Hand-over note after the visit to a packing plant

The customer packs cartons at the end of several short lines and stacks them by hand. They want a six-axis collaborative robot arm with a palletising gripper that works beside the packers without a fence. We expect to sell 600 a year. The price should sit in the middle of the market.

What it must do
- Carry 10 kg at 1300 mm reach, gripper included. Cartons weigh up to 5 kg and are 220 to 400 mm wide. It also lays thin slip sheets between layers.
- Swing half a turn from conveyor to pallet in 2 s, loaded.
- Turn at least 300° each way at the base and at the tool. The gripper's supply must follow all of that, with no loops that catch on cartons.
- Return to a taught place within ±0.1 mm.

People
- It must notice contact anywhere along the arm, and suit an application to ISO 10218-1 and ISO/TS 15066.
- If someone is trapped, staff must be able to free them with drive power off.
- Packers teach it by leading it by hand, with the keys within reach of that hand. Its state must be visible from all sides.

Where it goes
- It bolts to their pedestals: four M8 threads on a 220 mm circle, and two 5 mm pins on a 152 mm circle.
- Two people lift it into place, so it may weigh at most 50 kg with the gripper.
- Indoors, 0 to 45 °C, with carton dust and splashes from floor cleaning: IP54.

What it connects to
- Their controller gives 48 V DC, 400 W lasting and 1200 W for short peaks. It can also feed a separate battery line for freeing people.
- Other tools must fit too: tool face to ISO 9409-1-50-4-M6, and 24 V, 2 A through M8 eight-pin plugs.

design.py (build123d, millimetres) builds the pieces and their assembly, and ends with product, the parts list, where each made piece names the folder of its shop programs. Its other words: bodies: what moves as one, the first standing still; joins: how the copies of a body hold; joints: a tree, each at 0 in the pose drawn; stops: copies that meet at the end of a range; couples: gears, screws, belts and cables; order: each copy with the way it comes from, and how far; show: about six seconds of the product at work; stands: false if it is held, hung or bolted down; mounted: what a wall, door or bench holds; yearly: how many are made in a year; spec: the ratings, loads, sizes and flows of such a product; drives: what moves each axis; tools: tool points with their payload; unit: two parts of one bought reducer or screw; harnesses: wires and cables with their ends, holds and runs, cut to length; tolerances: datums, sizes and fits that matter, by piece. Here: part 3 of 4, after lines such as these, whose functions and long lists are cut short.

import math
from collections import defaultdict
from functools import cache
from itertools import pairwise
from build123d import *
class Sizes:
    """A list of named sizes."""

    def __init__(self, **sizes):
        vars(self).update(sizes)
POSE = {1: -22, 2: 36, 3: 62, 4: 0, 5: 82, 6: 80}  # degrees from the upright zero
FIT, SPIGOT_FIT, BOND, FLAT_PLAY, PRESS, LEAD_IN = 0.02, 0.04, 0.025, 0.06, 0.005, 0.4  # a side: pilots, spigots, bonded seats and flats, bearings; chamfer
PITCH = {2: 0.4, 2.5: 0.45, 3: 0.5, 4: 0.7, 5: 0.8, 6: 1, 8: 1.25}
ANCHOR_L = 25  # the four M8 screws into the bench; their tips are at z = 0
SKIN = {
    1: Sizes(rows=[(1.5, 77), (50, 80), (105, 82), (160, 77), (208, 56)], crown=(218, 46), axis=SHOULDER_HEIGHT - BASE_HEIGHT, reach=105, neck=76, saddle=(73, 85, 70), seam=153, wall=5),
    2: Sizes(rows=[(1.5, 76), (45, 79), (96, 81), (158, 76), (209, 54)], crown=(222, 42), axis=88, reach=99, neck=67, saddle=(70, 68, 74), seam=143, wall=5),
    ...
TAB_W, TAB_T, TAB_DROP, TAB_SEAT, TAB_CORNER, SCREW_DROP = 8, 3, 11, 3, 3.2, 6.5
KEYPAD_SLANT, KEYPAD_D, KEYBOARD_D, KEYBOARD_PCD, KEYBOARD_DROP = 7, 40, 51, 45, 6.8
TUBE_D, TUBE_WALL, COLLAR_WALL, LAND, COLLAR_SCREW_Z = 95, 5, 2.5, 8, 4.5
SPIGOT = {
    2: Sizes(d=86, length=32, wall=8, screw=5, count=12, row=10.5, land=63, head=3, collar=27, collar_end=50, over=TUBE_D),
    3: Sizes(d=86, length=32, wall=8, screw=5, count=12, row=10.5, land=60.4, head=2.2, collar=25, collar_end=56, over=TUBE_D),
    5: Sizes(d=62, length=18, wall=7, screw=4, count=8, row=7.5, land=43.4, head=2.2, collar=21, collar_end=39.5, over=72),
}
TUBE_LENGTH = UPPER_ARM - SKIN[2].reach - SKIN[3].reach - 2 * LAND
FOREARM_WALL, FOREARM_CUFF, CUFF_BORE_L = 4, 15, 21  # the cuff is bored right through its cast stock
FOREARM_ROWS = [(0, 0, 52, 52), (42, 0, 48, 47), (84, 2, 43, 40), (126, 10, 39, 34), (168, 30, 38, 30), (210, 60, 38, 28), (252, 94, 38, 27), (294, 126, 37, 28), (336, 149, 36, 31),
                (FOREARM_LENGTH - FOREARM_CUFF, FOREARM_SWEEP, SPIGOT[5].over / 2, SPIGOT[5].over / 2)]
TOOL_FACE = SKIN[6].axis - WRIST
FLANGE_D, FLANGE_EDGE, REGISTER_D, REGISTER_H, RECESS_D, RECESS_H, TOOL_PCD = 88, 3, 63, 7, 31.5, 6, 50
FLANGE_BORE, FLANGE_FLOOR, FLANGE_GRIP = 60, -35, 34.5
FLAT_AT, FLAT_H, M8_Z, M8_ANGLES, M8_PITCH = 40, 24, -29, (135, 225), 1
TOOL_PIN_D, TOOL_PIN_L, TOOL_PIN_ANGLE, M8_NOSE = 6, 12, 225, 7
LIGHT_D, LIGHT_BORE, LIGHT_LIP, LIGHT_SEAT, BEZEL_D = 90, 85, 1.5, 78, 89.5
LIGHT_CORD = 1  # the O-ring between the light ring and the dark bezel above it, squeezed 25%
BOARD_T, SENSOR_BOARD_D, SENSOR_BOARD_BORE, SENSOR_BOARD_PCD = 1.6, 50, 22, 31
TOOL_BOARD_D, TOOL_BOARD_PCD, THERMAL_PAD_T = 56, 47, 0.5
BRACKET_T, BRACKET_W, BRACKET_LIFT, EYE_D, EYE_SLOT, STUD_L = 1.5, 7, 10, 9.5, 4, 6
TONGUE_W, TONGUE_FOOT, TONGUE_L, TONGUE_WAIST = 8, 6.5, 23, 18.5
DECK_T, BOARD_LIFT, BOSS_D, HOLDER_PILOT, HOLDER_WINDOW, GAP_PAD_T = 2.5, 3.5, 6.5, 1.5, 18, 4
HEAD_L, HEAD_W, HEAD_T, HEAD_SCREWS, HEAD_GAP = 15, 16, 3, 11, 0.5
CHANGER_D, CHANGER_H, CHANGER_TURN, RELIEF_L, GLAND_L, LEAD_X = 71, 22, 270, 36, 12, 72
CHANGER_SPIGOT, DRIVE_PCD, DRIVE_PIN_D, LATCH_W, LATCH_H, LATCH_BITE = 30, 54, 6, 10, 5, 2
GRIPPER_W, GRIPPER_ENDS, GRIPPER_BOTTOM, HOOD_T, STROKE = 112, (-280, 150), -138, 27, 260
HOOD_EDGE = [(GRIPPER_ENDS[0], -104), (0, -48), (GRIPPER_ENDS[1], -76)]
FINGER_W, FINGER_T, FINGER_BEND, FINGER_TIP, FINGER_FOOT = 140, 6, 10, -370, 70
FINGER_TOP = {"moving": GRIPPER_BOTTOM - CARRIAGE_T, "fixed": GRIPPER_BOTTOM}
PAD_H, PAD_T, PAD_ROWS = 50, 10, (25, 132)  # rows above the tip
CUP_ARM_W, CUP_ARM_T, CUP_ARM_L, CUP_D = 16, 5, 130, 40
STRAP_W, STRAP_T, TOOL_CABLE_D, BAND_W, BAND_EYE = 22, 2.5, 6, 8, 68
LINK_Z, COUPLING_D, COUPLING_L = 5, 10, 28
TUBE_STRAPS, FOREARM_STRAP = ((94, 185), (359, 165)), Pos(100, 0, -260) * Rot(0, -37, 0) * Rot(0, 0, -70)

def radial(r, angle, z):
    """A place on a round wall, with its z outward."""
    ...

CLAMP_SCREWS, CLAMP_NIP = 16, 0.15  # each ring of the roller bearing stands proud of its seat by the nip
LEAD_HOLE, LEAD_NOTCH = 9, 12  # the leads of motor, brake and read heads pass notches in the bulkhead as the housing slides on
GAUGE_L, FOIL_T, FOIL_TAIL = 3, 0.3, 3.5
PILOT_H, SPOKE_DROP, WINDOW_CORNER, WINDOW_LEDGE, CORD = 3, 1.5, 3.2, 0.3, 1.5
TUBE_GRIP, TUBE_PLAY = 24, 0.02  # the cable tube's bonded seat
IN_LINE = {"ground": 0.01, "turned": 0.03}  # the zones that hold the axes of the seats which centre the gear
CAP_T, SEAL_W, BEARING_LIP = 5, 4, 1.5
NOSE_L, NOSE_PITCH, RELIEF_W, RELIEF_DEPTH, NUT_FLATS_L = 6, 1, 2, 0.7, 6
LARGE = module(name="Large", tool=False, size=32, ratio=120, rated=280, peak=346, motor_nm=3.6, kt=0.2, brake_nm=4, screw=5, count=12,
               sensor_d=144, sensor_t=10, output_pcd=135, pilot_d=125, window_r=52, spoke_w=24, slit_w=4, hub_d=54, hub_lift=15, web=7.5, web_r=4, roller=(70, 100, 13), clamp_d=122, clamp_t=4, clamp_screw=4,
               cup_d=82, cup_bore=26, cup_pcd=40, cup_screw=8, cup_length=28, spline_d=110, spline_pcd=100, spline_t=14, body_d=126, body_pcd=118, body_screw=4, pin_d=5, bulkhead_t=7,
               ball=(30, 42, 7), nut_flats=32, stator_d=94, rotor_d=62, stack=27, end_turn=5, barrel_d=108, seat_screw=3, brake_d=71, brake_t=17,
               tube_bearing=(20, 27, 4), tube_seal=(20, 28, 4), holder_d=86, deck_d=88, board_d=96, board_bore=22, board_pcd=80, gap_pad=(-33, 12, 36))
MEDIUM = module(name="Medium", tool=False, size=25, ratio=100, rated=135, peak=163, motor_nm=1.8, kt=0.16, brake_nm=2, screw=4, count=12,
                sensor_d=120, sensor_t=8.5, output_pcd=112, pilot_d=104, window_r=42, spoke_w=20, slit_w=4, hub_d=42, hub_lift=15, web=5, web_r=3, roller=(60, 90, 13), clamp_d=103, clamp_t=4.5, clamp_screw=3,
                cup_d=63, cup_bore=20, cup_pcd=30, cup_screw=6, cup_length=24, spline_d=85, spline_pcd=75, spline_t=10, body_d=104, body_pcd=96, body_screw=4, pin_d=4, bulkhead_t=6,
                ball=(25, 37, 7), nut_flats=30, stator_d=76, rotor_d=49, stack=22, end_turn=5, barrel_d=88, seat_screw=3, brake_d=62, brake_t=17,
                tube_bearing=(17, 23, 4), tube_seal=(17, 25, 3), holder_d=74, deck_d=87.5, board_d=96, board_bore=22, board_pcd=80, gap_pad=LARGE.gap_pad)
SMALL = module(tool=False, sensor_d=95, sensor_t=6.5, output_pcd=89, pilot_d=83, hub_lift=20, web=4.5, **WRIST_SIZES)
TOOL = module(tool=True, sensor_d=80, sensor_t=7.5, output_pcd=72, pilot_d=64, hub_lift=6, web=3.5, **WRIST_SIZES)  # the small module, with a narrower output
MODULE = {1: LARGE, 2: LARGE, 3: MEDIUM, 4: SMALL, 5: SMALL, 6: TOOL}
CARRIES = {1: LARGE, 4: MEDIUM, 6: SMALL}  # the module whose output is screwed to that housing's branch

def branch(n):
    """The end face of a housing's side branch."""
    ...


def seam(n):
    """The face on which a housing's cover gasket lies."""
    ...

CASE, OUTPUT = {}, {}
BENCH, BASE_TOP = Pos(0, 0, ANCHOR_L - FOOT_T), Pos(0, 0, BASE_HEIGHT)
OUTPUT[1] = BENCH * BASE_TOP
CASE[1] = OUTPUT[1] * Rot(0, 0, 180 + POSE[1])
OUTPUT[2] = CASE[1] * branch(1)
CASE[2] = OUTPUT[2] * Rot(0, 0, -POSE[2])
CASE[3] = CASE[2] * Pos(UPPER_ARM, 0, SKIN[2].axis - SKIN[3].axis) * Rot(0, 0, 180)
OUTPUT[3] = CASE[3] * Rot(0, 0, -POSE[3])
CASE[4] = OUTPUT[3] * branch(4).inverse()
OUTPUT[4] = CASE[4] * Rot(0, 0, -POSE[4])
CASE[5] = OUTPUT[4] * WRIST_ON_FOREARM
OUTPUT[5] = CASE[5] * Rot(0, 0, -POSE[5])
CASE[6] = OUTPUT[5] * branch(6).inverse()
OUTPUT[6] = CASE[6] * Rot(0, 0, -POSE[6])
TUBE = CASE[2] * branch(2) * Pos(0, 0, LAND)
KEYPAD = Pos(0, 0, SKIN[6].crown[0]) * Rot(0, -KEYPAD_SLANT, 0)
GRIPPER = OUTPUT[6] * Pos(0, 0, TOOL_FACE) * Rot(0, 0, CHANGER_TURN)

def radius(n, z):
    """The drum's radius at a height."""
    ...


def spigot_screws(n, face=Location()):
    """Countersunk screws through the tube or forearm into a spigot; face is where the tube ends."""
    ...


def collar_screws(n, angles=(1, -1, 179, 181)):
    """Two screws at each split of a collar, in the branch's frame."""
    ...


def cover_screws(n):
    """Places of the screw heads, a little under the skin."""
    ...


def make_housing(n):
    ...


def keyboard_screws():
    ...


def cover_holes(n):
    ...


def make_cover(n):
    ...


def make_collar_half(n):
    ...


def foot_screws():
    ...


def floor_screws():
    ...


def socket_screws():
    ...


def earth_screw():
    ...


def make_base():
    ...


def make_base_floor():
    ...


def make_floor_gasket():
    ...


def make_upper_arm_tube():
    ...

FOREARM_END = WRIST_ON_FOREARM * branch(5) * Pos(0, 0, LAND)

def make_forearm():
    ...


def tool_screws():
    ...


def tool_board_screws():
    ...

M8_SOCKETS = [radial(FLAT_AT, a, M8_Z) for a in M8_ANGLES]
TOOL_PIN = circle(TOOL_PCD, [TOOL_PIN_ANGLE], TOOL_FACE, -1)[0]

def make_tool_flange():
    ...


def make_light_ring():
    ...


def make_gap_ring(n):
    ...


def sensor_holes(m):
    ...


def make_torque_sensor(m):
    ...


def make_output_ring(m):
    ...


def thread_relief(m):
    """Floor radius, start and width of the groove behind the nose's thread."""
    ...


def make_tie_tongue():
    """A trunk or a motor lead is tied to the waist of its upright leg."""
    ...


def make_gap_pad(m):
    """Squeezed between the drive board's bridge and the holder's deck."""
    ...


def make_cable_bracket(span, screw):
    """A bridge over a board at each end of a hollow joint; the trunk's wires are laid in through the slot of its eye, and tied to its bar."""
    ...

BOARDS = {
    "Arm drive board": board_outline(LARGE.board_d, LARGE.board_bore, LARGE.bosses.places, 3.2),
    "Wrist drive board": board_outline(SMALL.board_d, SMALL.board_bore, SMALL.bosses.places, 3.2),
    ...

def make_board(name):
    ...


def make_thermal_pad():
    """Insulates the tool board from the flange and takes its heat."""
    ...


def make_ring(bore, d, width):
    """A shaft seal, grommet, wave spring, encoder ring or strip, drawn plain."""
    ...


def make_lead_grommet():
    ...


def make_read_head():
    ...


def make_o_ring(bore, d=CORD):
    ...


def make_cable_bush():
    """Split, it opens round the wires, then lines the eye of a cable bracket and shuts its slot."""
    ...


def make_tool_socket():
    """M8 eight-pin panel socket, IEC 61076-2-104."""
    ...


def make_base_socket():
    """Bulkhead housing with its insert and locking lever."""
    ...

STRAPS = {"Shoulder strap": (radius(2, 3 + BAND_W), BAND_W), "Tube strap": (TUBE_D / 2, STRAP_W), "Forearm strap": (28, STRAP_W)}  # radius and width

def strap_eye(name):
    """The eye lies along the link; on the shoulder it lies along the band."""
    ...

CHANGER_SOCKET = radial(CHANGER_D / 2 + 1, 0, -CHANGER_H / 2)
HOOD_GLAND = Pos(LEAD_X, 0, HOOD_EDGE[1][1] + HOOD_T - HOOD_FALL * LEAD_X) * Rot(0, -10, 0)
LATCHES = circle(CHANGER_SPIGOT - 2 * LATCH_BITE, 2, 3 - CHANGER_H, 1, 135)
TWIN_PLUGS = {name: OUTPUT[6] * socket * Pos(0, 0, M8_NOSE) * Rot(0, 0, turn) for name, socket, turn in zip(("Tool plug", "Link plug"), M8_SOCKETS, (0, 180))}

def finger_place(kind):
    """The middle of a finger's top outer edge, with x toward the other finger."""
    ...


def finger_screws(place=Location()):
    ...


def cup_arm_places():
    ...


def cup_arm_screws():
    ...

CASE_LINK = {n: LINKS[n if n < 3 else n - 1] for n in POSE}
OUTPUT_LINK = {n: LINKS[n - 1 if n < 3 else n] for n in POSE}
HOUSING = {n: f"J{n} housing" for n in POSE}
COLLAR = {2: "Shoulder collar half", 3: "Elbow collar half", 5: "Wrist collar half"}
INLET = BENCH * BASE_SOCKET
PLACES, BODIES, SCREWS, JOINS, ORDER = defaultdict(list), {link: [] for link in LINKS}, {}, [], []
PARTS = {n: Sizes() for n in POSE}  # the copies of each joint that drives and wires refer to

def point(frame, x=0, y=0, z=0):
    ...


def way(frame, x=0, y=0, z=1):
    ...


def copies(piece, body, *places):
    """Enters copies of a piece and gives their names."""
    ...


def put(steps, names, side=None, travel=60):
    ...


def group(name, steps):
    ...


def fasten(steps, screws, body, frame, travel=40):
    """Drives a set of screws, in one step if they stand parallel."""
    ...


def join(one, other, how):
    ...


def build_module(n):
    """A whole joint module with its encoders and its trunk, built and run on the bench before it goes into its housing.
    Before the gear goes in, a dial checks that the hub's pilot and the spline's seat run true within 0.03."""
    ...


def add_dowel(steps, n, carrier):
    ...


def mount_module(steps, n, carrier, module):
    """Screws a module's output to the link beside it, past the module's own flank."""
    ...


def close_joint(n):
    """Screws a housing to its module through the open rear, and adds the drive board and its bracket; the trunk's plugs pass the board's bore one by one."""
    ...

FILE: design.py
def close_collar(n):
    """The radial screws draw the sleeve down onto its greased spigot, which takes up the play of the fit; with the collar off, the links part again for service."""
    face = CASE[n] * branch(n)
    fasten(ORDER, spigot_screws(n, Pos(0, 0, LAND)), CASE_LINK[n], face)
    for turn in (0, 180):
        put(ORDER, copies(COLLAR[n], CASE_LINK[n], face * Rot(0, 0, turn)), way(face * Rot(0, 0, turn), 0, 1, 0), 90)
    fasten(ORDER, collar_screws(n), CASE_LINK[n], face)


def close_cover(n):
    at, link, steps = CASE[n], CASE_LINK[n], []
    cover = put(steps, copies(f"J{n} cover", link, at))
    for spot in cover_holes(n)[0].places:
        join(put(steps, copies("Cover insert", link, at * spot * Pos(0, 0, -0.1)), way(at * spot), 10), cover, "press")  # knurled, and pressed in hot
    if n == 6:
        put(steps, copies("Key pad", link, at * KEYPAD), way(at * KEYPAD, z=-1), 90)
        put(steps, copies("Key board", link, at * KEYPAD * Pos(0, 0, -KEYBOARD_DROP - BOARD_T)), way(at * KEYPAD, z=-1), 90)
        fasten(steps, Sizes(screw=("Tapping", 2.2, 6), heads=[spot * Pos(0, 0, BOARD_T) for spot in keyboard_screws()]), link, at)
    lid = group(f"J{n} lid", steps)
    join(put(ORDER, copies(f"J{n} cover gasket", link, at * seam(n)), way(at), 120), f"{HOUSING[n]}-1", "glue")  # self-adhesive, drawn unsqueezed
    put(ORDER, lid, way(at), 120)
    fasten(ORDER, Sizes(screw=("Countersunk", 3, 8), heads=cover_screws(n)), link, at)


def build_arm():
    modules = {n: build_module(n) for n in POSE}
    housings = {n: copies(HOUSING[n], CASE_LINK[n], CASE[n]) for n in POSE}
    put(ORDER, copies("Base", "base", BENCH))
    PARTS[1].earth = fasten(ORDER, earth_screw(), "base", BENCH)
    put(ORDER, copies("Base socket", "base", INLET), way(INLET))
    fasten(ORDER, socket_screws(), "base", BENCH)
    for n, carrier in ((1, "Base-1"), (2, housings[1][0])):
        mount_module(ORDER, n, carrier, modules[n])
        put(ORDER, housings[n], way(CASE[n]), 190)
        close_joint(n)
    put(ORDER, copies("Upper arm tube", "upper arm", TUBE), way(TUBE))
    close_collar(2)
    put(ORDER, housings[3], way(TUBE))
    close_collar(3)
    for n, carrier in ((3, housings[4]), (4, copies("Forearm", "forearm", OUTPUT[4])), (5, housings[6])):
        steps = []
        mount_module(steps, n, put(steps, carrier), modules[n])
        if n == 5:
            put(ORDER, housings[5], way(OUTPUT[4], z=-1))
            close_collar(5)
        put(ORDER, group(f"{OUTPUT_LINK[n]} with J{n}", steps), way(CASE[n], z=-1), 170)
        close_joint(n)
    out, front, steps = OUTPUT[6], way(OUTPUT[6], z=-1), []
    put(steps, modules[6])
    join(put(steps, copies("J6 gap ring", "flange", out), way(out), 150), PARTS[6].output_ring, "glue")
    put(ORDER, group("J6 with its gap ring", steps), front, 150)
    close_joint(6)
    join(put(ORDER, copies("LED strip", "flange", out * Pos(0, 0, 0.25)), front), PARTS[6].sensor, "glue")
    steps = []
    add_dowel(steps, 6, put(steps, copies("Tool flange", "flange", out)))
    put(steps, copies("Thermal pad", "flange", out * Pos(0, 0, FLANGE_FLOOR)), way(out))
    put(steps, copies("Tool board", "flange", out * Pos(0, 0, FLANGE_FLOOR + THERMAL_PAD_T)), way(out))
    fasten(steps, tool_board_screws(), "flange", out, 60)
    for socket in M8_SOCKETS:
        put(steps, copies("Tool socket", "flange", out * socket), way(out * socket))
    join(put(steps, copies("Light ring", "flange", out), way(out)), "Tool flange-1", "glue")
    put(steps, copies("Light O-ring", "flange", out * Pos(0, 0, TOOL.rim_end - 0.375 * LIGHT_CORD)), way(out))
    put(ORDER, group("flange unit", steps), front)
    fasten(ORDER, TOOL.output_screws, "flange", out, 70)
    join(put(ORDER, copies("Base floor gasket", "base", BENCH), [0, 0, -1]), "Base-1", "glue")
    put(ORDER, copies("Base floor", "base", BENCH), [0, 0, -1])
    fasten(ORDER, floor_screws(), "base", BENCH)
    for foot in foot_screws():  # the anchors come in from the side, under the shoulder
        ORDER.append({"put": [fasten([], Sizes(screw=("Cap", 8, ANCHOR_L), heads=[foot]), "base", BENCH)], "path": [[0, 0, ANCHOR_L + 5], way(foot, 400, 0, 0)]})
    for n in POSE:
        close_cover(n)
    join(put(ORDER, copies("Robot cable plug", "base", INLET * Pos(0, 0, 24)), way(INLET)), "Base socket-1", "clamp")  # the socket's lever hooks over two pegs on the hood


def build_gripper():
    down, steps = way(GRIPPER, z=-1), []
    latches = copies("Changer latch", "flange", *[GRIPPER * at for at in LATCHES])
    changer = put(steps, copies("Tool changer", "flange", GRIPPER) + latches)
    join(put(steps, copies(f"Dowel pin {TOOL_PIN_D}x{TOOL_PIN_L}", "flange", OUTPUT[6] * TOOL_PIN * Pos(0, 0, -TOOL_PIN_L / 2)), way(GRIPPER)), changer, "press")
    put(ORDER, group("changer", steps), down)
    fasten(ORDER, tool_screws(), "flange", OUTPUT[6])
    steps = []
    release = GRIPPER * Pos(GRIPPER_ENDS[0], 0, (GRIPPER_BOTTOM + HOOD_EDGE[0][1]) / 2) * Rot(0, -90, 0)
    put(steps, copies("Gripper body", "flange", GRIPPER) + copies("Gripper hood", "flange", GRIPPER) + copies("Gripper carriage", "jaw", GRIPPER) + copies("Gripper release", "flange", release))
    for kind, body in (("fixed", "flange"), ("moving", "jaw")):
        at = GRIPPER * finger_place(kind)
        finger = put(steps, copies(f"{kind.capitalize()} finger", body, at), down)
        fasten(steps, finger_screws(), body, at)
        for row in PAD_ROWS:
            pad = at * Pos(FINGER_T, 0, FINGER_TIP - FINGER_TOP[kind] + row) * Plane.YZ.location
            join(put(steps, copies("Finger pad", body, pad), way(pad), 20), finger, "glue")
    for root in cup_arm_places():
        at, arm = GRIPPER * root, []
        put(arm, copies("Cup arm", "flange", at))
        put(arm, copies("Cup fitting", "flange", at * Pos(CUP_ARM_L, 0, 0)), way(at, z=-1))
        put(arm, copies("Suction cup", "flange", at * Pos(CUP_ARM_L, 0, CUP_ARM_T)), way(at))
        put(steps, group(f"cup {len(PLACES['Cup arm'])}", arm), way(at))
    fasten(steps, cup_arm_screws(), "flange", GRIPPER)
    put(ORDER, group("gripper", steps), down)
    ORDER[-1]["aside"] = {latch: way(GRIPPER * at, LATCH_BITE + 0.3, 0, 0) for latch, at in zip(latches, LATCHES)}
    put(ORDER, copies("Gripper plug", "flange", GRIPPER * CHANGER_SOCKET), way(GRIPPER * CHANGER_SOCKET), 20)
    for name, at in TWIN_PLUGS.items():
        put(ORDER, copies(name, "flange", at), way(at), 20)
    for name, link, on, places in (("Forearm strap", "forearm", "Forearm-1", [OUTPUT[4] * FOREARM_STRAP]),
                                   ("Tube strap", "upper arm", "Upper arm tube-1", [TUBE * Pos(0, 0, z) * Rot(0, 0, angle) for z, angle in TUBE_STRAPS]),
                                   ("Shoulder strap", "upper arm", "J2 housing-1", [CASE[2] * Pos(0, 0, 3 + BAND_W / 2) * Rot(0, 0, BAND_EYE)])):
        for strap in copies(name, link, *places):
            ORDER.append({"put": [join(strap, on, "tie")], "in_place": "wound"})  # wrapped round and closed by hook and loop
    for name in ("Tube strap", "Shoulder strap"):
        eye = PLACES[name][-1] * strap_eye(name)
        join(f"{name}-{len(PLACES[name])}", put(ORDER, copies("Line coupling", "upper arm", eye), way(eye, 1, 0, 0), 20), "tie")


build_arm()
build_gripper()


# ================================================================ wiring
HARNESSES = []
LEAD_LENGTHS = {"Large": ([45, 78], [27, 50], [12, 53], [55], [42]), "Medium": ([44, 72], [31, 48], [13, 52], [55], [40]), "Small": ([42, 70], [23, 48], [7, 48], [50], [38])}
LENGTHS = {  # free lengths, run by run
    **{f"J{n} {lead} lead": lengths for n in POSE for lead, lengths in zip(("motor", "brake", "output encoder", "motor encoder", "gauge"), LEAD_LENGTHS[MODULE[n].name])},
    **{f"J{n} second gauge lead": LEAD_LENGTHS[MODULE[n].name][-1] for n in POSE},
    "J1 trunk": [40, 38, 31, 34, 222, 45, 45, 100], "J2 trunk": [40, 38, 31, 34, 222, 45, 45, 70, 65, 55], "J3 trunk": [38, 38, 31, 34, 200, 40, 40, 54, 60, 50],
    "J4 trunk": [36, 26, 30, 24, 173, 48, 48, 78, 83], "J5 trunk": [36, 26, 30, 24, 175, 45, 45, 68, 60, 50], "J6 trunk": [36, 24, 31, 24, 162, 35, 35, 75],
    "Upper arm trunk": [65, 55, 605, 85, 55], "Forearm trunk": [62, 72, 297, 150, 60, 50],
    "Earth wire": [100], "Tool socket 1 lead": [45], "Tool socket 2 lead": [45], "Light lead": [90], "Key lead": [80],
    **{f"Cup hose {k + 1}": [length] for k, length in enumerate((110, 110, 72, 72))}, "Robot cable": [94], "Gripper lead": [37],
    "Tool cable": [130], "Tool cable link": [63], "Spare tool line": [256, 178],
}
FINE, SIGNAL = "AWG30 PTFE", "AWG28 silicone"
MOTOR_WIRE = {"Large": ("AWG14 PTFE", 2.45), "Medium": ("AWG16 PTFE", 2.1), "Small": ("AWG20 silicone", 2)}  # size, pitch
GEAR_EFFICIENCY = 0.75
# Size, wires a pole, amps. As far as the J6 board each trunk and its plugs bear the controller's 10 A fuse; that board fuses the tool's pair at 2 A.
TRUNK = {1: ("AWG20 silicone", 2, 8.5), 2: ("AWG20 silicone", 2, 8.5), "arm": ("AWG16 PTFE", 1, 8.5), 3: ("AWG16 PTFE", 1, 8.5),
         4: ("AWG22 silicone", 2, 8.5), "forearm": ("AWG16 PTFE", 1, 8.5), 5: ("AWG22 silicone", 2, 7), 6: ("AWG24 silicone", 1, 1.8)}
BUS = (("CANH", "twisted pair yellow"), ("CANL", "twisted pair green"), ("ENABLE_A", "orange"), ("ENABLE_B", "violet"))
# A board's brake hangs on pin 6 of its bus sockets. The trunks behind J1 and J2 move the further release lines down a pin.
RETURN_PIN, RELEASE_AMPS = 5, 0.6
RELEASE_LINES = {6: ("FREE", "pink"), 7: ("FREE_2", "brown"), 8: ("FREE_3", "white")}
RELEASE_PINS = {1: ((6, 6), (7, 7), (8, 8)), 2: ((6, 7), (7, 8)), "arm": ((7, 6),)}
TORQUE = (("+3V3", "red"), ("GND", "black"), ("T_SCK", "white"), ("T_MISO", "blue"), ("T_MOSI", "grey"))
ENCODER = (("+3V3", "red"), ("GND", "black"), ("E_SCK", "white"), ("E_DATA", "blue"), ("E_CS", "violet"))
BRIDGE = (("+3V3", "red"), ("SIG_P", "green"), ("SIG_N", "white"), ("GND", "black"))
OWN_SOCKET = "reaches only its own socket"


def second(nets):
    """The same wires in the second measuring channel."""
    return [(net if net == "GND" else net + "_B", colour) for net, colour in nets]


def harness(name, after, ends, runs, holds=None, **conductors):
    """Enters a harness, with its free lengths put between the ends and holds of each run; long runs of loose wires are braided."""
    lengths = iter(LENGTHS[name])
    runs = [[word for stop in run[:-1] for word in ((stop, next(lengths)) if isinstance(stop, str) else (stop,))] + run[-1:] for run in runs]
    if "wires" in conductors:
        runs = [{"via": run, "cover": "braid"} if run[1] > 250 else run for run in runs]
    HARNESSES.append({"name": name, "after": after, "ends": ends, "holds": holds or {}, "runs": runs, **conductors})


def plug(board, ref, **more):
    return {"board": board, "ref": ref, **more}


def outlet(on, at, by="lead", **more):
    """An end that leaves along the z of a place, with its row along y."""
    return {"on": on, "by": by, "at": point(at), "out": way(at), "row": way(at, 0, 1, 0), **more}


def pin_for_pin(nets, one, other, size, amps=0.05, first=(1, 1)):
    return [[net, f"{one}.{first[0] + k}", f"{other}.{first[1] + k}", f"{size} {colour}", amps] for k, (net, colour) in enumerate(nets)]


def round_the_board(n, angle, gap, rise, inward):
    """Points up past the drive board's edge and in over it."""
    m, at = MODULE[n], CASE[n] * Rot(0, 0, angle)
    r = m.board_d / 2 + gap
    return [point(at, r, 0, m.board_z - 3), point(at, r - 1, 0, m.board_z + 4), point(at, r - inward, 0, m.board_z + rise)]


def tongue_tie(n, side, **more):
    """A tie on the tongue toward the branch (0), or on that at the back (1)."""
    return {"tie": PARTS[n].tongues[side], "at": point(CASE[n] * MODULE[n].tongue_screws.places[side], TONGUE_FOOT + 2.8, 0, TONGUE_WAIST), "along": way(CASE[n]), **more}


def wire_joint(n):
    """The leads of motor, brake, read heads and gauges. They are tied or taped on the bench, in line with the notches of the bulkhead."""
    m, at, out, p = MODULE[n], CASE[n], OUTPUT[n], PARTS[n]
    (size, pitch), amps = MOTOR_WIRE[m.name], round(m.rated / m.ratio / GEAR_EFFICIENCY / m.kt, 1)
    winding = at * m.lead_hole * Pos(0, 0, (m.stator_d - 4 - m.barrel_d) / 2)
    harness(f"J{n} motor lead", p.built, {"motor": outlet(p.stator, winding, pitch=pitch), "drive": plug(p.board, "J5", after=p.closed, fitted_in_place=True)},
            [["motor", point(at, -m.barrel_d / 2 - 6, 0, m.barrel_end + 4), "tongue", *round_the_board(n, 180, 3.5, 32, 18), "drive"]], {"tongue": tongue_tie(n, 1)},
            wires=pin_for_pin((("PHASE_U", "brown"), ("PHASE_V", "black"), ("PHASE_W", "grey")), "motor", "drive", size, amps))
    on_the_rim = {"by": "tape", "on": p.holder, "at": point(at * radial(m.deck_d / 2 + 1.1, 265, m.holder_z + DECK_T / 2)), "along": way(at)}
    harness(f"J{n} brake lead", p.built, {"brake": outlet(p.brake, at * radial(m.brake_d / 2, 265, m.brake_z + 5), pitch=1), "drive": plug(p.board, "J6", after=p.closed)},
            [["brake", "deck", *round_the_board(n, 262, 2, 17, 7), "drive"]], {"deck": on_the_rim}, wires=pin_for_pin((("COIL", "red"), ("BRAKE", "blue")), "brake", "drive", SIGNAL, 0.25))
    under = at * radial(m.deck_d / 2 - 3, 270, m.holder_z - 1.2)
    taped = {"deck": {"by": "tape", "on": p.holder, "at": point(under), "along": way(under)}}
    for kind, head, spot, angle, ref, nets, holds in zip(("output", "motor"), p.heads, m.heads, (270, 90), ("J8", "J7"), (second(ENCODER), ENCODER), (taped, {})):
        harness(f"J{n} {kind} encoder lead", head, {"head": outlet(head, at * spot * radial(HEAD_L / 2, 0, -HEAD_T / 2), pitch=0.7), "drive": plug(p.board, ref, after=p.closed, keyed=OWN_SOCKET)},
                [["head", *holds, point(at * radial(m.deck_d / 2 + 3, angle, m.holder_z - HEAD_T / 2)), *round_the_board(n, angle, 3, 17, 8), "drive"]], holds, wires=pin_for_pin(nets, "head", "drive", FINE))
    for name, side, ref, nets in (("gauge", -1, "J2", BRIDGE), ("second gauge", 1, "J4", second(BRIDGE))):
        tail = out * Pos(side * (m.foil_r - 1.2), side * m.leaf_y, SPOKE_DROP - FOIL_T) * Rot(180, 0, 0)
        harness(f"J{n} {name} lead", p.sensor_done, {"gauges": outlet(p.gauges, tail, pitch=0.7), "board": plug(p.sensor_board, ref, keyed=OWN_SOCKET)},
                [["gauges", point(out, side * (m.foil_r / 2 + 10), side * m.leaf_y / 2, -19), "board"]], wires=pin_for_pin(nets, "gauges", "board", FINE, 0.01))

def power_wires(key, far="power b"):
    """The two poles of a trunk. Doubled wires share a solder cup, but have pins of their own in the base socket and at a wrist board's bore."""
    size, count, amps = TRUNK[key]
    return [[net, *(f"{end}.{pole * count + k + 1 if own_pins else pole + 1}" for end, own_pins in (("power a", key in (4, 5)), (far, key == 1))), f"{size} {colour}", amps / count]
            for pole, (net, colour) in enumerate((("GND", "black"), ("+48V", "red"))) for k in range(count)]


def bus_wires(key, far="bus b", skip=0):
    """Bus, enable lines and brake release; at the far end they begin after skip pins."""
    wires = pin_for_pin(BUS, "bus a", far, SIGNAL, first=(1, 1 + skip)) + pin_for_pin([("RETURN", "blue")], "bus a", far, SIGNAL, RELEASE_AMPS, (RETURN_PIN, RETURN_PIN + skip))
    for one, other in RELEASE_PINS.get(key, [(6, 6)]):
        (net, colour), (far_net, _) = RELEASE_LINES[one], RELEASE_LINES[other]
        wires += pin_for_pin([(net if net == far_net else f"{net}>{far_net}", colour)], "bus a", far, SIGNAL, RELEASE_AMPS, (one, other + skip))
    return wires


def trunk_wires(key):
    return power_wires(key) + bus_wires(key)


def at_the_edge(n, side, last):
    """The ends, tie and runs with which a trunk meets the edge of a drive board, once the joint last is in its housing."""
    m, p = MODULE[n], PARTS[n]
    tie, over = f"tongue {side}", point(CASE[n], m.board_d / 2 + 3, 0, m.board_z + 3)
    return ({f"power {side}": plug(p.board, "J2", after=PARTS[last].closed), f"bus {side}": plug(p.board, "J4", after=PARTS[last].closed, keyed=OWN_SOCKET)},
            {tie: tongue_tie(n, 0, after=PARTS[last].screwed)},
            [[tie, over, point(CASE[n], m.board_d / 2 - 11, 0, m.board_z + 28), f"power {side}"], [tie, over, point(CASE[n], m.board_d / 2 - 8, 7, m.board_z + 18), f"bus {side}"]])


def in_the_forearm(side, mate, facing):
    """One half of the two plug pairs in the forearm's root, joined while the J4 module is held off."""
    return {f"{kind} {side}": {"by": by, "body": OUTPUT_LINK[4], "at": point(OUTPUT[4], 0, y, -60), "out": way(OUTPUT[4], facing, 0, 0), "row": way(OUTPUT[4], 0, 1, 0), "mates": mate.format(kind), "after": "@J4 module"}
            for kind, by, y in (("power", "XT30", 0), ("bus", "Micro-Fit 2x3", -13))}


def down_the_branch(n):
    """Points from the tie at a drive board's edge out through the housing's branch."""
    m, s = MODULE[n], SKIN[n]
    clear = radius(n, m.bulkhead_z) + 4
    return [point(CASE[n], m.barrel_d / 2 + 8, 0, m.brake_z - 3), point(CASE[n], clear, 0, max(s.axis + 4, m.bulkhead_z + m.bulkhead_t + 10))]


def wire_trunk(n, other):
    """The trunk through hollow joint n, with its torque sensor's two leads; the other end lies at the edge of another joint's board, in the forearm, at the base socket or at the tool board.
    It is threaded into the finished module from the front, its small rear plugs one after another, and tied at the hub before the module leaves the bench."""
    m, at, out, p = MODULE[n], CASE[n], OUTPUT[n], PARTS[n]
    ends = {end: plug(p.board, ref, after=p.closed, keyed=keyed) for end, ref, keyed in (("power a", "J11" if m.tool else "J1", OWN_SOCKET), ("bus a", "J3", OWN_SOCKET),
                                                                                         ("torque", "J9", OWN_SOCKET), ("second torque", "J12", OWN_SOCKET))}
    ends["bus a"]["fitted_in_place"] = m.name == "Small"  # 9.7 across its corners, this housing is too tight in a wrist's bore: it goes on behind it
    hub = -BOARD_T - m.hub_lift - BRACKET_T / 2
    holds = {"eye": {"tie": p.bracket, "at": point(at, z=m.bracket_z + BRACKET_T / 2), "along": way(at), "after": p.closed},
             "hub": {"tie": p.hub_bracket, "at": point(out, z=hub), "along": way(out), "after": p.threaded}}
    runs = [*([end, "eye"] for end in ends), ["eye", "hub"], ["hub", point(out, 7, 6, hub - 10), "sensor"], ["hub", point(out, -7, -6, hub - 10), "second sensor"]]
    ends |= {"sensor": plug(p.sensor_board, "J1"), "second sensor": plug(p.sensor_board, "J3")}
    wires = pin_for_pin(TORQUE, "torque", "sensor", FINE) + pin_for_pin(second(TORQUE), "second torque", "second sensor", FINE)
    if other:
        far_ends, tie, far_runs = at_the_edge(other, "b", max(n, other))
        ends, holds, wires = ends | far_ends, holds | tie, wires + trunk_wires(n)
        runs += [["hub", point(out, z=hub - 6), down_the_branch(other)[0], "tongue b"], *far_runs]
    elif n == 4:
        ends, wires = ends | in_the_forearm("b", "Forearm trunk.{} a", -1), wires + trunk_wires(n)
        runs += [["hub", point(out, -8, y / 3, hub - 18), point(out, -26, y, -48), end] for end, y in (("power b", 0), ("bus b", -13))]
    elif m.tool:
        size, _, amps = TRUNK[n]
        ends["tool"] = plug("Tool board-1", "J1")
        runs += [["hub", point(out, 0, 7, hub - 9), point(out, 1, 21, hub - 7), point(out, -12, 21, hub - 3), point(out, -18, 9, hub - 6), "tool"]]  # a loop, to plug it with the flange held off
        wires += pin_for_pin((("FEED>+48V", "red"), ("GND", "black")), "power a", "tool", size, amps) + pin_for_pin(BUS[:2], "bus a", "tool", SIGNAL, first=(1, 3))
    else:
        ends["inlet"] = outlet("Base socket-1", INLET * Rot(180, 0, 0), pitch=2.2, after=p.screwed)  # its crimped contacts are pushed into the insert through the open floor
        runs += [["hub", point(out, 14, 0, hub - 18), point(INLET, 0, -4, -40), "inlet"]]
        wires += power_wires(n, "inlet") + bus_wires(n, "inlet", skip=4)
    harness(f"J{n} trunk", p.built, ends, runs, holds, wires=wires)


def wire_forearm():
    """Laid in the empty casting, and taped to its wall from both open ends."""
    out, (ends, holds, runs) = OUTPUT[4], at_the_edge(5, "b", 5)
    wall = [Vector(x, half - FOREARM_WALL - 2.8, -z) for z, x, _, half in FOREARM_ROWS]
    for name, k in (("root", 2), ("cuff", 8)):
        holds[name] = {"by": "tape", "on": "Forearm-1", "at": point(out, *wall[k]), "along": way(out, *(wall[k + 1] - wall[k - 1]).normalized())}
    runs = [*([end, point(out, 24, y, -62), point(out, 6, 30, -68), "root"] for end, y in (("power a", 10), ("bus a", -4))),
            ["root", *(point(out, *spot) for spot in wall[4:7:2]), "cuff"], ["cuff", *down_the_branch(5)[::-1], "tongue b"], *runs]
    harness("Forearm trunk", "Forearm-1", in_the_forearm("a", "J4 trunk.{} b", 1) | ends, runs, holds, wires=trunk_wires("forearm"))


def wire_arm():
    for n in POSE:
        wire_joint(n)
    for n, other in ((1, None), (2, 1), (3, 4), (4, None), (5, 6), (6, None)):
        wire_trunk(n, other)
    wire_forearm()
    (ends, tie, runs), (far_ends, far_tie, far_runs) = at_the_edge(2, "a", 3), at_the_edge(3, "b", 3)
    harness("Upper arm trunk", "J3 housing-1", ends | far_ends, [*runs, ["tongue a", *down_the_branch(2), *down_the_branch(3)[::-1], "tongue b"], *far_runs], tie | far_tie, wires=trunk_wires("arm"))
    stud = BENCH * earth_screw().places[0]
    harness("Earth wire", "Base socket-1", {"inlet": outlet("Base socket-1", INLET * Pos(7, 0, 0) * Rot(180, 0, 0)), "stud": {"on": PARTS[1].earth, "by": "ring M4", "at": point(stud), "out": way(stud, -1, 0, 0), "row": [0, 0, 1]}},
            [["inlet", point(INLET, 9, -2, -55), "stud"]], wires=[["PE", "inlet.1", "stud.1", "1.5 mm2 green-yellow"]])
    out = OUTPUT[6]
    for k, socket in enumerate(M8_SOCKETS):
        nets = zip((f"IN{3 * k + 1}", f"OUT{3 * k + 1}", f"OUT{3 * k + 2}", f"OUT{3 * k + 3}", f"TOOL{k + 1}", f"IN{3 * k + 3}", f"IN{3 * k + 2}", "GND"), "white brown green yellow grey pink blue red".split())
        harness(f"Tool socket {k + 1} lead", f"Tool socket-{k + 1}", {"socket": outlet(f"Tool socket-{k + 1}", out * socket * Pos(0, 0, -9) * Rot(180, 0, 0), pitch=0.8), "board": plug("Tool board-1", f"J{k + 2}", fitted_in_place=True, keyed=OWN_SOCKET)},
                [["socket", point(out, -6, 11 - 22 * k, -17), "board"]],
                wires=[[*wire[:4], 1.5 if wire[0].startswith(("TOOL", "GND")) else wire[4]] for wire in pin_for_pin(nets, "socket", "board", "AWG28 PTFE")])
    harness("Light lead", "LED strip-1", {"strip": outlet("LED strip-1", out * sensor_holes(TOOL)[-1].places[0] * Rot(180, 0, 0), pitch=0.7), "board": plug("Tool board-1", "J4", fitted_in_place=True)},
            [["strip", point(out * Rot(0, 0, 225), 27.3, 0, -3), point(out, -5, -22, -14), point(out, 12, -16, -19), "board"]], wires=pin_for_pin((("LIGHT", "white"), ("RED", "red"), ("GREEN", "green"), ("BLUE", "blue")), "strip", "board", FINE))
    harness("Key lead", PARTS[6].closed, {"drive": plug(PARTS[6].board, "J10", keyed="blue housing"), "keys": plug("Key board-1", "J1")}, [["drive", point(CASE[6], -8, 20, 156), point(CASE[6], -20, 0, 162), "keys"]],
            wires=pin_for_pin((("+3V3", "red"), ("KEYS", "white"), ("GND", "black")), "drive", "keys", SIGNAL))


def wire_outside():
    for k, root in enumerate(cup_arm_places()):
        side, fitting = math.copysign(1, root.position.Y), GRIPPER * root * Pos(CUP_ARM_L, 0, 0) * radial(16, 180, -9)
        port = GRIPPER * Pos(GRIPPER_ENDS[1] - 10, side * GRIPPER_W / 2, root.position.Z + 6) * Rot(-90 * side, 0, 0)
        harness(f"Cup hose {k + 1}", "@gripper", {"pump": outlet("Gripper body-1", port, "fitting"), "cup": outlet(f"Cup fitting-{k + 1}", fitting, "fitting")}, [["pump", "cup"]],
                cables=[{"kind": "PU hose 4x2.5", "d": 4, "from": "pump", "to": "cup"}])
    harness("Gripper lead", "Gripper plug-1", {"gripper": outlet("Gripper hood-1", GRIPPER * HOOD_GLAND, "mould"), "changer": outlet("Tool changer-1", GRIPPER * CHANGER_SOCKET * Pos(0, 0, GLAND_L), "M8 8", drawn="Gripper plug-1")},
            [["gripper", "changer"]], cables=[{"kind": "8x0.25 flex cable", "d": 5, "from": "gripper", "to": "changer", "amps": 1}])
    bench = BENCH * Plane((275, 0, 6), x_dir=(0, 1, 0), z_dir=(-1, 0, 0)).location
    harness("Robot cable", "Robot cable plug-1", {"plug": outlet("Robot cable plug-1", INLET * Pos(0, 0, 100), "mould"), "controller": {"by": "open", "at": point(bench), "out": way(bench)}}, [["plug", "controller"]],
            cables=[{"kind": "3x2.5 and 4x2x0.25 screened robot cable", "d": 10, "from": "plug", "to": "controller", "amps": 8.5}])
    first, other = (at * Pos(0, 0, LINK_Z) * Rot(-90, 0, 0) * Pos(0, 0, GLAND_L) for at in TWIN_PLUGS.values())
    harness("Tool cable", "Link plug-1", {"changer": outlet("Tool changer-1", GRIPPER * radial(CHANGER_D / 2 + RELIEF_L, 180, -CHANGER_H / 2), "mould"),
                                          "plug": outlet("Tool plug-1", TWIN_PLUGS["Tool plug"] * Pos(0, 0, GLAND_L), "mould")},
            [["changer", point(GRIPPER * radial(104, 200, 5)), "plug"]], cables=[{"kind": "10x0.14 flex cable", "d": TOOL_CABLE_D, "from": "changer", "to": "plug", "amps": 2}])
    harness("Tool cable link", "Link plug-1", {"plug": outlet("Tool plug-1", first, "mould"), "link": outlet("Link plug-1", other, "mould")},
            [["plug", "link"]], cables=[{"kind": "2x0.25 flex cable", "d": 4, "from": "plug", "to": "link", "amps": 1}])
    ends = {end: outlet(f"Line coupling-{k + 1}", at * Pos(0, 0, -STRAP_W / 2) * Rot(180, 0, 0), "mould") for k, (end, at) in enumerate(zip(("elbow", "shoulder"), PLACES["Line coupling"]))}
    eye = PLACES["Tube strap"][0] * strap_eye("Tube strap")
    harness("Spare tool line", "Line coupling-2", ends, [["elbow", "strap", point(CASE[2], 130, 40, 20), "shoulder"]], {"strap": {"by": "Tube strap-1", "at": point(eye), "along": way(eye)}},
            cables=[{"kind": "8x0.25 screened robot cable", "d": TOOL_CABLE_D, "from": "elbow", "to": "shoulder", "amps": 1.5}])


wire_arm()
wire_outside()


# ================================================================ product
WHITE, SATIN, ALUMINIUM = "#f1f0ea", "aluminium", "aluminium 6061-T6"
STANDARDS = {"Cap": "ISO4762 M", "Button": "ISO7380 M", "Countersunk": "ISO10642 M", "Set": "ISO4026 M", "Tapping": "TAPPING "}


def made(name, material, finish, **more):
    return {name: {"folder": name.lower().replace(" ", "_"), "material": material, "finish": finish, **more}}


def bought(name, title, material, finish, grams, **more):
    return {name: {"bought": title, "material": material, "finish": finish, "grams": grams, **more}}


def threads(places, d, depth, male=False, pitch=None):
    return [{"male": male, "d": d, "pitch": pitch or PITCH[d], "from": point(at), "to": point(at, z=-depth)} for at in places]


def module_pieces(m, gear, roller, motor, brake):
    """The pieces of one module size, with the catalogue grams of what is bought."""
    k, (bore, outside, width) = m.name, m.ball
    reducer = f"strain wave reducer set CSG-{m.size}-{m.ratio}, size {m.size}, ratio {m.ratio}, with Oldham hub"
    crossed = "crossed roller bearing RB{0}{2}UU, {0} x {1} x {2}".format(*m.roller)
    kit = f"frameless BLDC motor {m.stator_d} x {m.stack}, 48 V, {m.motor_nm} N m, {m.kt} N m/A"
    holding = f"spring-applied brake 48 V, {m.brake_nm} N m"
    ball = f"BEARING 680{bore // 5}" if bore < 30 else f"ball bearing 6806-2RS, {bore} x {outside} x {width}"
    thin = "ball bearing {0}-2RS, {1} x {2} x {3}".format({20: 6704, 17: 6703, 12: 6701}[m.tube_d], *m.tube_bearing)
    relief = thread_relief(m)[1]
    return {
        **made(f"{k} torque sensor", "aluminium 7075-T6", SATIN),
        **made(f"{k} output ring", "alloy steel 42CrMo4", "blackened steel"),
        **made(f"{k} outer clamp ring", "steel C45", "blackened steel"),
        **made(f"{k} inner clamp ring", "steel C45", "blackened steel"),
        **made(f"{k} gear housing", ALUMINIUM, SATIN),
        **made(f"{k} motor barrel", ALUMINIUM, SATIN),
        **made(f"{k} motor shaft", "alloy steel 42CrMo4", "blackened steel", threads=threads([Pos(0, 0, relief)], m.nose_d, relief - m.nose_z, True, NOSE_PITCH)),
        **made(f"{k} shaft nut", "steel C45", "blackened steel", threads=threads([Pos(0, 0, m.spline_z)], m.nose_d, NOSE_L + 0.5, False, NOSE_PITCH)),
        **made(f"{k} seal sleeve", "bearing steel 100Cr6", "steel"),
        **made(f"{k} bearing cap", ALUMINIUM, SATIN),
        **made(f"{k} brake seat", ALUMINIUM, SATIN),
        **made(f"{k} cable tube", "alloy steel 42CrMo4", "blackened steel"),
        **made(f"{k} read head holder", ALUMINIUM, SATIN),
        **bought(f"{k} circular spline", reducer, "steel", "steel", round(0.45 * gear)),
        **bought(f"{k} flexspline", reducer, "steel", "steel", round(0.15 * gear)),
        **bought(f"{k} wave generator", reducer, "steel", "steel", round(0.4 * gear)),
        **bought(f"{k} roller bearing outer ring", crossed, "steel", "steel", round(0.6 * roller)),
        **bought(f"{k} roller bearing inner ring", crossed, "steel", "steel", round(0.4 * roller)),
        **bought(f"{k} motor bearing outer ring", ball, "steel", "steel", round(0.5 * bore)),
        **bought(f"{k} motor bearing inner ring", ball, "steel", "steel", round(0.35 * bore)),
        **bought(f"{k} tube bearing outer ring", thin, "steel", "steel", round(0.16 * m.tube_d, 1)),
        **bought(f"{k} tube bearing inner ring", thin, "steel", "steel", round(0.11 * m.tube_d, 1)),
        **bought(f"{k} stator", kit, "copper", "copper", round(0.8 * motor)),
        **bought(f"{k} rotor", kit, "steel", "nickel", round(0.2 * motor)),
        **bought(f"{k} brake", holding, "steel", "zinc steel", round(0.9 * brake)),
        **bought(f"{k} brake disc", holding, "steel", "blackened steel", round(0.1 * brake)),
        **bought(f"{k} motor encoder ring", f"absolute magnetic encoder ring {2 * m.tracks[1] + 6:g}, 17 bit", "steel", "blackened steel", 2 * m.size,
                 threads=threads([m.motor_set * Pos(0, 0, 13)], 2, 13)),
        **bought(f"{k} output encoder ring", f"absolute magnetic encoder ring {2 * m.tracks[0] + 6:g}, 19 bit", "steel", "blackened steel", round(0.6 * m.size),
                 threads=threads([m.output_set * Pos(0, 0, 3.5)], 2, 3.5)),
        **bought(f"{k} shaft seal", f"radial lip seal {m.sleeve_d} x {outside} x {SEAL_W}, NBR", "rubber NBR", "black rubber", 3),
        **bought(f"{k} tube seal", "radial lip seal {} x {} x {}, NBR".format(*m.tube_seal), "rubber NBR", "black rubber", 2),
        **bought(f"{k} wave spring", f"wave spring washer {outside - 6} x {outside}, free height 2.5", "spring steel", "steel", 1, flexible=True),  # its strip is 0.3 thick
        **bought(f"{k} strain gauges", f"strain gauge foil {2 * m.foil_r}, two full bridges 1 kohm, grids 2 long", "polyimide", "#c8781e plastic", 1),
        f"{k} hub O-ring": {"bought": f"ORING {m.hub_d - 2}x{CORD}"},
    }


def bands(rows, frame=Rot(0, 0, 24)):
    """The tolerances of a round piece. Its first row is the datum face, as radius and z, and its second the datum diameter. A diameter has radius, z and its band about the size as drawn,
    then perhaps the zone that its axis lies in; a face has radius, z and plus or minus. The frame turns the points clear of holes, flats and windows."""
    face, *features = rows
    return {"general": "ISO 2768-mK", "datums": [point(frame, r, 0, z) for r, z, *_ in (face, features[0])], "features": [feature(frame, *row) for row in features]}


def feature(frame, r, z, band, zone=None):
    if isinstance(band, str):
        return {"at": point(frame, z=z), "d": round(2 * r, 3), "size": band, **({"position": zone} if zone else {})}
    return {"at": point(frame, r, 0, z), "place": band}


def seat_tolerances(m):
    """A module's seats and pilots, and the faces that set its nips and gaps. Their play lets flexspline and wave generator stand at most 0.03 off the circular spline."""
    front, rear, roller, hub = m.front_bearing_z + 3, m.rear_bearing_z + 4, (m.roller_z + m.roller_end) / 2, m.cup_z + 3
    (inner, outer, _), journal, seat, spline, rim = [size / 2 for size in m.roller], m.ball[0] / 2 + PRESS, m.ball[1] / 2, m.spline_d / 2 - PRESS, m.output_pcd / 2
    rows = {
        "torque sensor": [(rim, m.rim_end), (m.pilot_d / 2 + 2 * PRESS, m.rim_end + 1, "js6"), (m.pilot_d / 2 - SPIGOT_FIT, -1, "js7"), (m.cup_bore / 2 + PRESS, hub - 1.5, "js6", IN_LINE["turned"]), (m.tube_d / 2, hub - 8, "H7"),
                          (m.hub_d / 2, m.roller_z + 2, "h8"), (rim, 0, 0.03), (m.cup_pcd / 2, m.cup_z, 0.05)],
        "output ring": [(inner + 1.5, m.roller_z), (inner, roller, "js5"), (m.pilot_d / 2, m.rim_end + 1, "JS6", IN_LINE["ground"]), (m.hub_d / 2 + 0.2, roller, "H8"), (inner - 0.8, m.roller_end - CLAMP_NIP, 0.02), (rim, m.rim_end, 0.03)],
        "outer clamp ring": [(outer - 1, m.roller_z), (m.clamp_d / 2, m.roller_z - 1.5, "h9")],
        "inner clamp ring": [(inner + 1, m.roller_end), (m.hub_d / 2 + 0.3, m.roller_end + 1.5, "H9")],
        "gear housing": [(outer - 2, m.roller_end), (outer - PRESS, roller, "JS6"), (spline, m.spline_z + 2, "JS6", IN_LINE["turned"]), (m.body_d / 2, m.spline_z, "h9"), (outer + 1, m.roller_z + CLAMP_NIP, 0.02),
                         (spline - 1, m.spline_z, 0.05), (spline + 1, m.barrel_z, 0.03)],
        "motor barrel": [(spline + 1, m.barrel_z), (spline, m.barrel_z + 2, "JS6"), (seat, front, "JS6", IN_LINE["turned"]), (m.cap_d / 2, m.front_bearing_z - 1, "H7"), (m.stator_d / 2, m.stator_end, "H7"),
                         (m.barrel_d / 2 - SPIGOT_FIT, m.bulkhead_z + 2, "js7"), (m.body_d / 2, m.barrel_z + 4, "h9"), (seat + 1.5, m.front_bearing_z + CLAMP_NIP, 0.02), (seat - 1, m.stator_z, 0.02),
                         (m.body_pcd / 2, m.bulkhead_z, 0.03), (m.seat_pcd / 2, m.barrel_end, 0.03)],
        "bearing cap": [(seat + 1.5, m.front_bearing_z), (m.cap_d / 2 - FIT, m.cap_z + 3, "js7"), (seat, m.cap_z + 2, "H8")],
        "motor shaft": [(journal + 0.7, m.stator_z), (journal, front, "js5"), (journal, rear, "js5"), (m.shaft_end_d / 2 - BOND, m.spline_z + 4, "js7"), (m.shaft_end_d / 2 - BOND, m.encoder_z, "js7"),
                        (m.rotor_bore / 2 - BOND, m.rotor_z + 4, "js7")],
        "shaft nut": [(m.nose_d / 2 + 1.2, m.spline_z), (m.tube_seal[1] / 2, m.nut_z + 2, "H8")],
        "seal sleeve": [(journal + 1, m.spline_end), (m.ball[0] / 2 + FIT, m.cap_z + 2, "JS7"), (m.sleeve_d / 2, m.cap_z + 2, "h8")],
        "brake seat": [(m.seat_pcd / 2, m.barrel_end), (m.stator_d / 2 - FIT, m.seat_z + 1.5, "js7"), (seat, rear, "H7"), (m.holder_d / 2, m.brake_z + 0.6, "JS7"), (m.holder_d / 2 - 1, m.brake_z, 0.03)],
        "read head holder": [(m.holder_d / 2 - 1, m.brake_z), (m.holder_d / 2 - FIT, m.brake_z + 1, "js7"), (m.tube_bearing[1] / 2 - PRESS, m.holder_z + 2, "JS6"), (m.tracks[1], m.holder_z, 0.03)],
        "cable tube": [(m.tube_d / 2 - 0.5, hub - TUBE_GRIP), ((m.tube_d - TUBE_PLAY) / 2, hub - TUBE_GRIP / 2, "js6"), (m.tube_d / 2, m.holder_z + 2, "h6", 0.03)],
    }
    return {f"{m.name} {piece}": bands(rows[piece], Rot(0, 0, 7 if "shaft" in piece else 24)) for piece in rows}


def output_seat(m):
    """The rows of the face and the pilot bore that take a module's output."""
    return [(m.output_pcd / 2, 0), (m.pilot_d / 2, -2, "H8")]


def housing_tolerances(n):
    """The module's seat in a housing, and from it the end face that the gap ring's lip runs on, and the pilot or spigot of the branch."""
    m, (lip, r), face = MODULE[n], SKIN[n].rows[0], branch(n) * Rot(0, 0, 15)
    found = bands([(m.body_pcd / 2, m.bulkhead_z), (m.barrel_d / 2, m.bulkhead_z + 3, "H8")], Rot(0, 0, 243))
    found["features"].append(feature(Rot(0, 0, 270), r - 1, lip, 0.05) | {"ra": 0.8})
    if n in CARRIES:
        shoulder, pilot = output_seat(CARRIES[n])
    else:
        shoulder, pilot = (SPIGOT[n].d / 2 + 2, LAND), (SPIGOT[n].d / 2 - SPIGOT_FIT, LAND + SPIGOT[n].length - 4, "js8")
    found["features"] += [feature(face, *pilot, 0.1), feature(face, *shoulder, 0.1)]
    return found


def link_tolerances():
    """The seats between the links, and the tool face to ISO 9409-1-50-4-M6."""
    between, seat, cuff = Rot(0, 0, 15), SPIGOT[2].d / 2, SPIGOT[5].d / 2
    found = {
        "Base": bands(output_seat(LARGE), BASE_TOP * between),
        "Upper arm tube": bands([(seat + 2, 0), (seat, 24, "H8"), (seat, TUBE_LENGTH - 24, "H8", 0.1), (seat + 2, TUBE_LENGTH, 0.1)]),
        "Forearm": bands(output_seat(SMALL), between),
        "Tool flange": bands([(TOOL_PCD / 2, TOOL_FACE), (RECESS_D / 2, TOOL_FACE + 3, "H7"), (REGISTER_D / 2, TOOL_FACE + 3, "h8", 0.03), (TOOL.pilot_d / 2, -2, "H7", 0.03), (TOOL.output_pcd / 2, 0, 0.05)], Rot(0, 0, 30)),
    }
    found["Forearm"]["features"] += [feature(FOREARM_END, cuff, 13, "H8", 0.2), feature(FOREARM_END, cuff + 2, 0, 0.1)]
    found["Tool flange"]["features"].append(feature(TOOL_PIN, TOOL_PIN_D / 2, -3, "H7", 0.05))
    return found


CHANGER_UNIT = "tool changer with two sprung latches, robot side, ISO 9409-1-50-4-M6"
pieces = {
    **made("Base", "aluminium A356", SATIN),
    **made("Base floor", "aluminium 5052-H32", SATIN),
    **made("Upper arm tube", ALUMINIUM, SATIN),
    **made("Forearm", "aluminium A356", WHITE + " paint"),
    **made("Tool flange", ALUMINIUM, SATIN),
    **made("Light ring", "PC", "#c9a6ff plastic"),
    **made("Key pad", "silicone", "#deded9 plastic"),
    **made("Base floor gasket", "foam", "grey rubber"),
    **made("Arm thermal gap pad", "silicone", "grey rubber"),
    **made("Wrist thermal gap pad", "silicone", "grey rubber"),
    **made("Thermal pad", "silicone", "grey rubber"),
    **made("J6 torque sensor", "aluminium 7075-T6", SATIN),
    **made("J6 output ring", "alloy steel 42CrMo4", "blackened steel"),
    **made("Arm cable bracket", "aluminium 5052-H32", SATIN),
    **made("Wrist cable bracket", "aluminium 5052-H32", SATIN),
    **made("Hub cable bracket", "aluminium 5052-H32", SATIN),
    **made("Tie tongue", "aluminium 5052-H32", SATIN),
    **made("Fixed finger", "aluminium 5052-H32", SATIN),
    **made("Moving finger", "aluminium 5052-H32", SATIN),
    **made("Finger pad", "rubber NBR", "black rubber"),
    **made("Cup arm", "aluminium 7075-T6", SATIN),
    **module_pieces(LARGE, gear=890, roller=350, motor=960, brake=400),
    **module_pieces(MEDIUM, gear=420, roller=300, motor=500, brake=290),
    **module_pieces(SMALL, gear=280, roller=150, motor=210, brake=120),
    **bought("Encoder read head", "magnetic encoder read head 3.3 V, SSI", "FR4", "#17602e plastic", 2, threads=threads([Pos(0, side * HEAD_SCREWS / 2) for side in (-1, 1)], 2, HEAD_T)),
    **bought("LED strip", "flexible RGB LED strip 24 V 1.5 W, 5 wide", "polyimide", "white plastic", 3),
    **bought("Tool socket", "M8 8-pin panel socket with leads, 30 V", "brass", "nickel", 8, threads=threads([Location()], 8, 9, True, M8_PITCH) + threads([Pos(0, 0, M8_NOSE)], 8, 5, False, M8_PITCH)),
    **bought("Tool plug", "M8 8-pin moulded plug with side outlet, 30 V", "PA6", "black plastic", 4, threads=threads([Location()], 8, 4, True, M8_PITCH)),
    **bought("Link plug", "M8 8-pin moulded angle plug, 30 V", "PA6", "black plastic", 4, threads=threads([Location()], 8, 4, True, M8_PITCH)),
    **bought("Line coupling", "M8 8-pin moulded cable coupling with sealing cap, 30 V", "PA6", "black plastic", 6),
    **bought("Gripper plug", "M8 8-pin moulded plug, 30 V", "PA6", "black plastic", 4, threads=threads([Location()], 8, 6, True, M8_PITCH)),
    **bought("Base socket", "heavy-duty connector size 3A, bulkhead socket with gasket and locking clip, 12 poles and earth, 10 A", "zinc", "#77797c paint", 45),
    **bought("Robot cable plug", "heavy-duty connector size 3A, plug with hood and gland, 12 poles and earth, 10 A", "zinc", "#55575a paint", 95),
    **bought("Tool changer", CHANGER_UNIT, "aluminium", "#39475c paint", 184, threads=threads([CHANGER_SOCKET], 8, 7, False, M8_PITCH)),
    **bought("Changer latch", CHANGER_UNIT, "steel", "blackened steel", 8),
    **bought("Suction cup", "bellows suction cup 40 with M6 insert", "silicone", "#ecebe4 plastic", 12, threads=threads([Pos(0, 0, 12)], 6, 12)),
    **bought("Cup fitting", "push-in elbow fitting M6 for 4 mm hose", "brass", "black paint", 9, threads=threads([Pos(0, 0, CUP_ARM_T + 9)], 6, CUP_ARM_T + 9, male=True)),
    **bought("Cable bush", f"split nylon snap bush for a {EYE_D} mm hole", "PA6", "black plastic", 0.1),
    **bought("Lead grommet", f"silicone grommet sleeve {LEAD_HOLE} x 4", "silicone", "grey rubber", 0.1),
    "Dowel pin": {"bought": "ISO2338 3x8"},
    **{f"Dowel pin {d}x{length:g}": {"bought": f"ISO2338 {d}x{length:g}"} for d, length in [(TOOL_PIN_D, TOOL_PIN_L), *((m.pin_d, m.pin_l) for m in (LARGE, MEDIUM, SMALL))]},
    "Light O-ring": {"bought": f"ORING {LIGHT_BORE + 0.4}x{LIGHT_CORD}"},
    "Cover insert": {"bought": f"INSERT M3x{TAB_T}"},
    **{piece: {"bought": f"{STANDARDS[style]}{d}x{length}", "finish": "zinc steel"} for piece, (style, d, length) in SCREWS.items()},
}
GRIPPER_UNIT = "electric gripper actuator 24 V with servo motor, encoder and vacuum pump, 260 mm, 400 N, spindle lead 10, brake 0.7 N m, push-and-turn hand release"
pieces |= bought("Gripper release", GRIPPER_UNIT, "PA6", "#c8201e plastic", 10)
pieces |= bought("Gripper body", GRIPPER_UNIT, "aluminium", "#6d7274 paint", 1900,
                 threads=[t for s in (finger_screws(finger_place("fixed")), cup_arm_screws()) for t in threads(s.places, s.d, s.depth)])
pieces |= bought("Gripper hood", GRIPPER_UNIT, "ABS", "#121218 plastic", 200)
pieces |= bought("Gripper carriage", GRIPPER_UNIT, "aluminium", "#8b9498 paint", 250, threads=threads(finger_screws(finger_place("moving")).places, 6, finger_screws().depth))
for n in POSE:
    pieces |= made(HOUSING[n], "aluminium A356", WHITE + " paint") | made(f"J{n} cover", "PC-ABS", WHITE + " plastic")
    pieces |= made(f"J{n} cover gasket", "foam", "grey rubber") | made(f"J{n} gap ring", "rubber NBR", "grey rubber")
for name in COLLAR.values():
    pieces |= made(name, "PC-ABS", WHITE + " plastic")
for name, (r, width) in STRAPS.items():
    pieces |= bought(name, f"hook-and-loop strap {width} x {round(7.5 * r, -1):g} with cable eye", "fabric", "black rubber", round(r * width / 70))
for name in BOARDS:
    pieces |= made(name, "FR4", "#17602e plastic")
for d, length in ((3, BRACKET_LIFT), *((2.5, m.hub_lift) for m in (LARGE, SMALL, TOOL))):
    pieces |= bought(f"Standoff M{d}x{length}, thread lock", f"hexagon standoff M{d} x {length}, male and female", "steel", "zinc steel", round(0.05 * d * length, 1),
                     threads=threads([Location()], d, STUD_L, male=True) + threads([Pos(0, 0, length)], d, 4.5))

ANCHORS = [f"Cap screw M8x{ANCHOR_L}, thread lock-{k}" for k in (1, 2, 3, 4)]  # they go into the bench
AXIS = {n: way(CASE[n], z=1 if n == 1 else -1) for n in POSE}

if __name__ == "__main__":
    assembly = Compound(children=[
        *[at * make_base() for at in PLACES["Base"]],  # Base
        *[at * make_lead_grommet() for at in PLACES["Lead grommet"]],  # Lead grommet
        *[at * make_board("Sensor board") for at in PLACES["Sensor board"]],  # Sensor board
        *[at * make_torque_sensor(TOOL) for at in PLACES["J6 torque sensor"]],  # J6 torque sensor
        *[at * make_output_ring(TOOL) for at in PLACES["J6 output ring"]],  # J6 output ring
        *[at * make_housing(1) for at in PLACES["J1 housing"]],  # J1 housing
        *[at * make_housing(2) for at in PLACES["J2 housing"]],  # J2 housing
        *[at * make_housing(3) for at in PLACES["J3 housing"]],  # J3 housing
        *[at * make_housing(4) for at in PLACES["J4 housing"]],  # J4 housing
        *[at * make_housing(5) for at in PLACES["J5 housing"]],  # J5 housing
        *[at * make_housing(6) for at in PLACES["J6 housing"]],  # J6 housing
        *[at * make_base_socket() for at in PLACES["Base socket"]],  # Base socket
        *[at * make_gap_ring(1) for at in PLACES["J1 gap ring"]],  # J1 gap ring
        *[at * make_read_head() for at in PLACES["Encoder read head"]],  # Encoder read head
        *[at * make_board("Arm drive board") for at in PLACES["Arm drive board"]],  # Arm drive board
        *[at * make_cable_bracket(LARGE.board_pcd, 3) for at in PLACES["Arm cable bracket"]],  # Arm cable bracket
        *[at * make_cable_bush() for at in PLACES["Cable bush"]],  # Cable bush
        *[at * make_gap_ring(2) for at in PLACES["J2 gap ring"]],  # J2 gap ring
        *[at * make_upper_arm_tube() for at in PLACES["Upper arm tube"]],  # Upper arm tube
        *[at * make_collar_half(2) for at in PLACES["Shoulder collar half"]],  # Shoulder collar half
        *[at * make_collar_half(3) for at in PLACES["Elbow collar half"]],  # Elbow collar half
        *[at * make_forearm() for at in PLACES["Forearm"]],  # Forearm
        *[at * make_gap_ring(3) for at in PLACES["J3 gap ring"]],  # J3 gap ring
        *[at * make_gap_ring(4) for at in PLACES["J4 gap ring"]],  # J4 gap ring
        *[at * make_board("Wrist drive board") for at in PLACES["Wrist drive board"]],  # Wrist drive board
        *[at * make_cable_bracket(SMALL.board_pcd, 3) for at in PLACES["Wrist cable bracket"]],  # Wrist cable bracket
        *[at * make_gap_ring(5) for at in PLACES["J5 gap ring"]],  # J5 gap ring
        *[at * make_collar_half(5) for at in PLACES["Wrist collar half"]],  # Wrist collar half
        *[at * make_gap_ring(6) for at in PLACES["J6 gap ring"]],  # J6 gap ring
        *[at * make_ring(TOOL.sensor_d, TOOL.sensor_d + 3, 5) for at in PLACES["LED strip"]],  # LED strip
        *[at * make_tool_flange() for at in PLACES["Tool flange"]],  # Tool flange
        *[at * make_thermal_pad() for at in PLACES["Thermal pad"]],  # Thermal pad
        *[at * make_board("Tool board") for at in PLACES["Tool board"]],  # Tool board
        *[at * make_tool_socket() for at in PLACES["Tool socket"]],  # Tool socket
        *[at * make_light_ring() for at in PLACES["Light ring"]],  # Light ring
        *[at * make_base_floor() for at in PLACES["Base floor"]],  # Base floor
        *[at * make_floor_gasket() for at in PLACES["Base floor gasket"]],  # Base floor gasket
        *[at * make_o_ring(LIGHT_BORE + 0.4, LIGHT_CORD) for at in PLACES["Light O-ring"]],  # Light O-ring
        *[at * make_cable_bracket(SENSOR_BOARD_PCD, 2.5) for at in PLACES["Hub cable bracket"]],  # Hub cable bracket
        *[at * make_tie_tongue() for at in PLACES["Tie tongue"]],  # Tie tongue
        *[at * make_gap_pad(LARGE) for at in PLACES["Arm thermal gap pad"]],  # Arm thermal gap pad
        *[at * make_gap_pad(SMALL) for at in PLACES["Wrist thermal gap pad"]],  # Wrist thermal gap pad
        *[at * make_cover(1) for at in PLACES["J1 cover"]],  # J1 cover
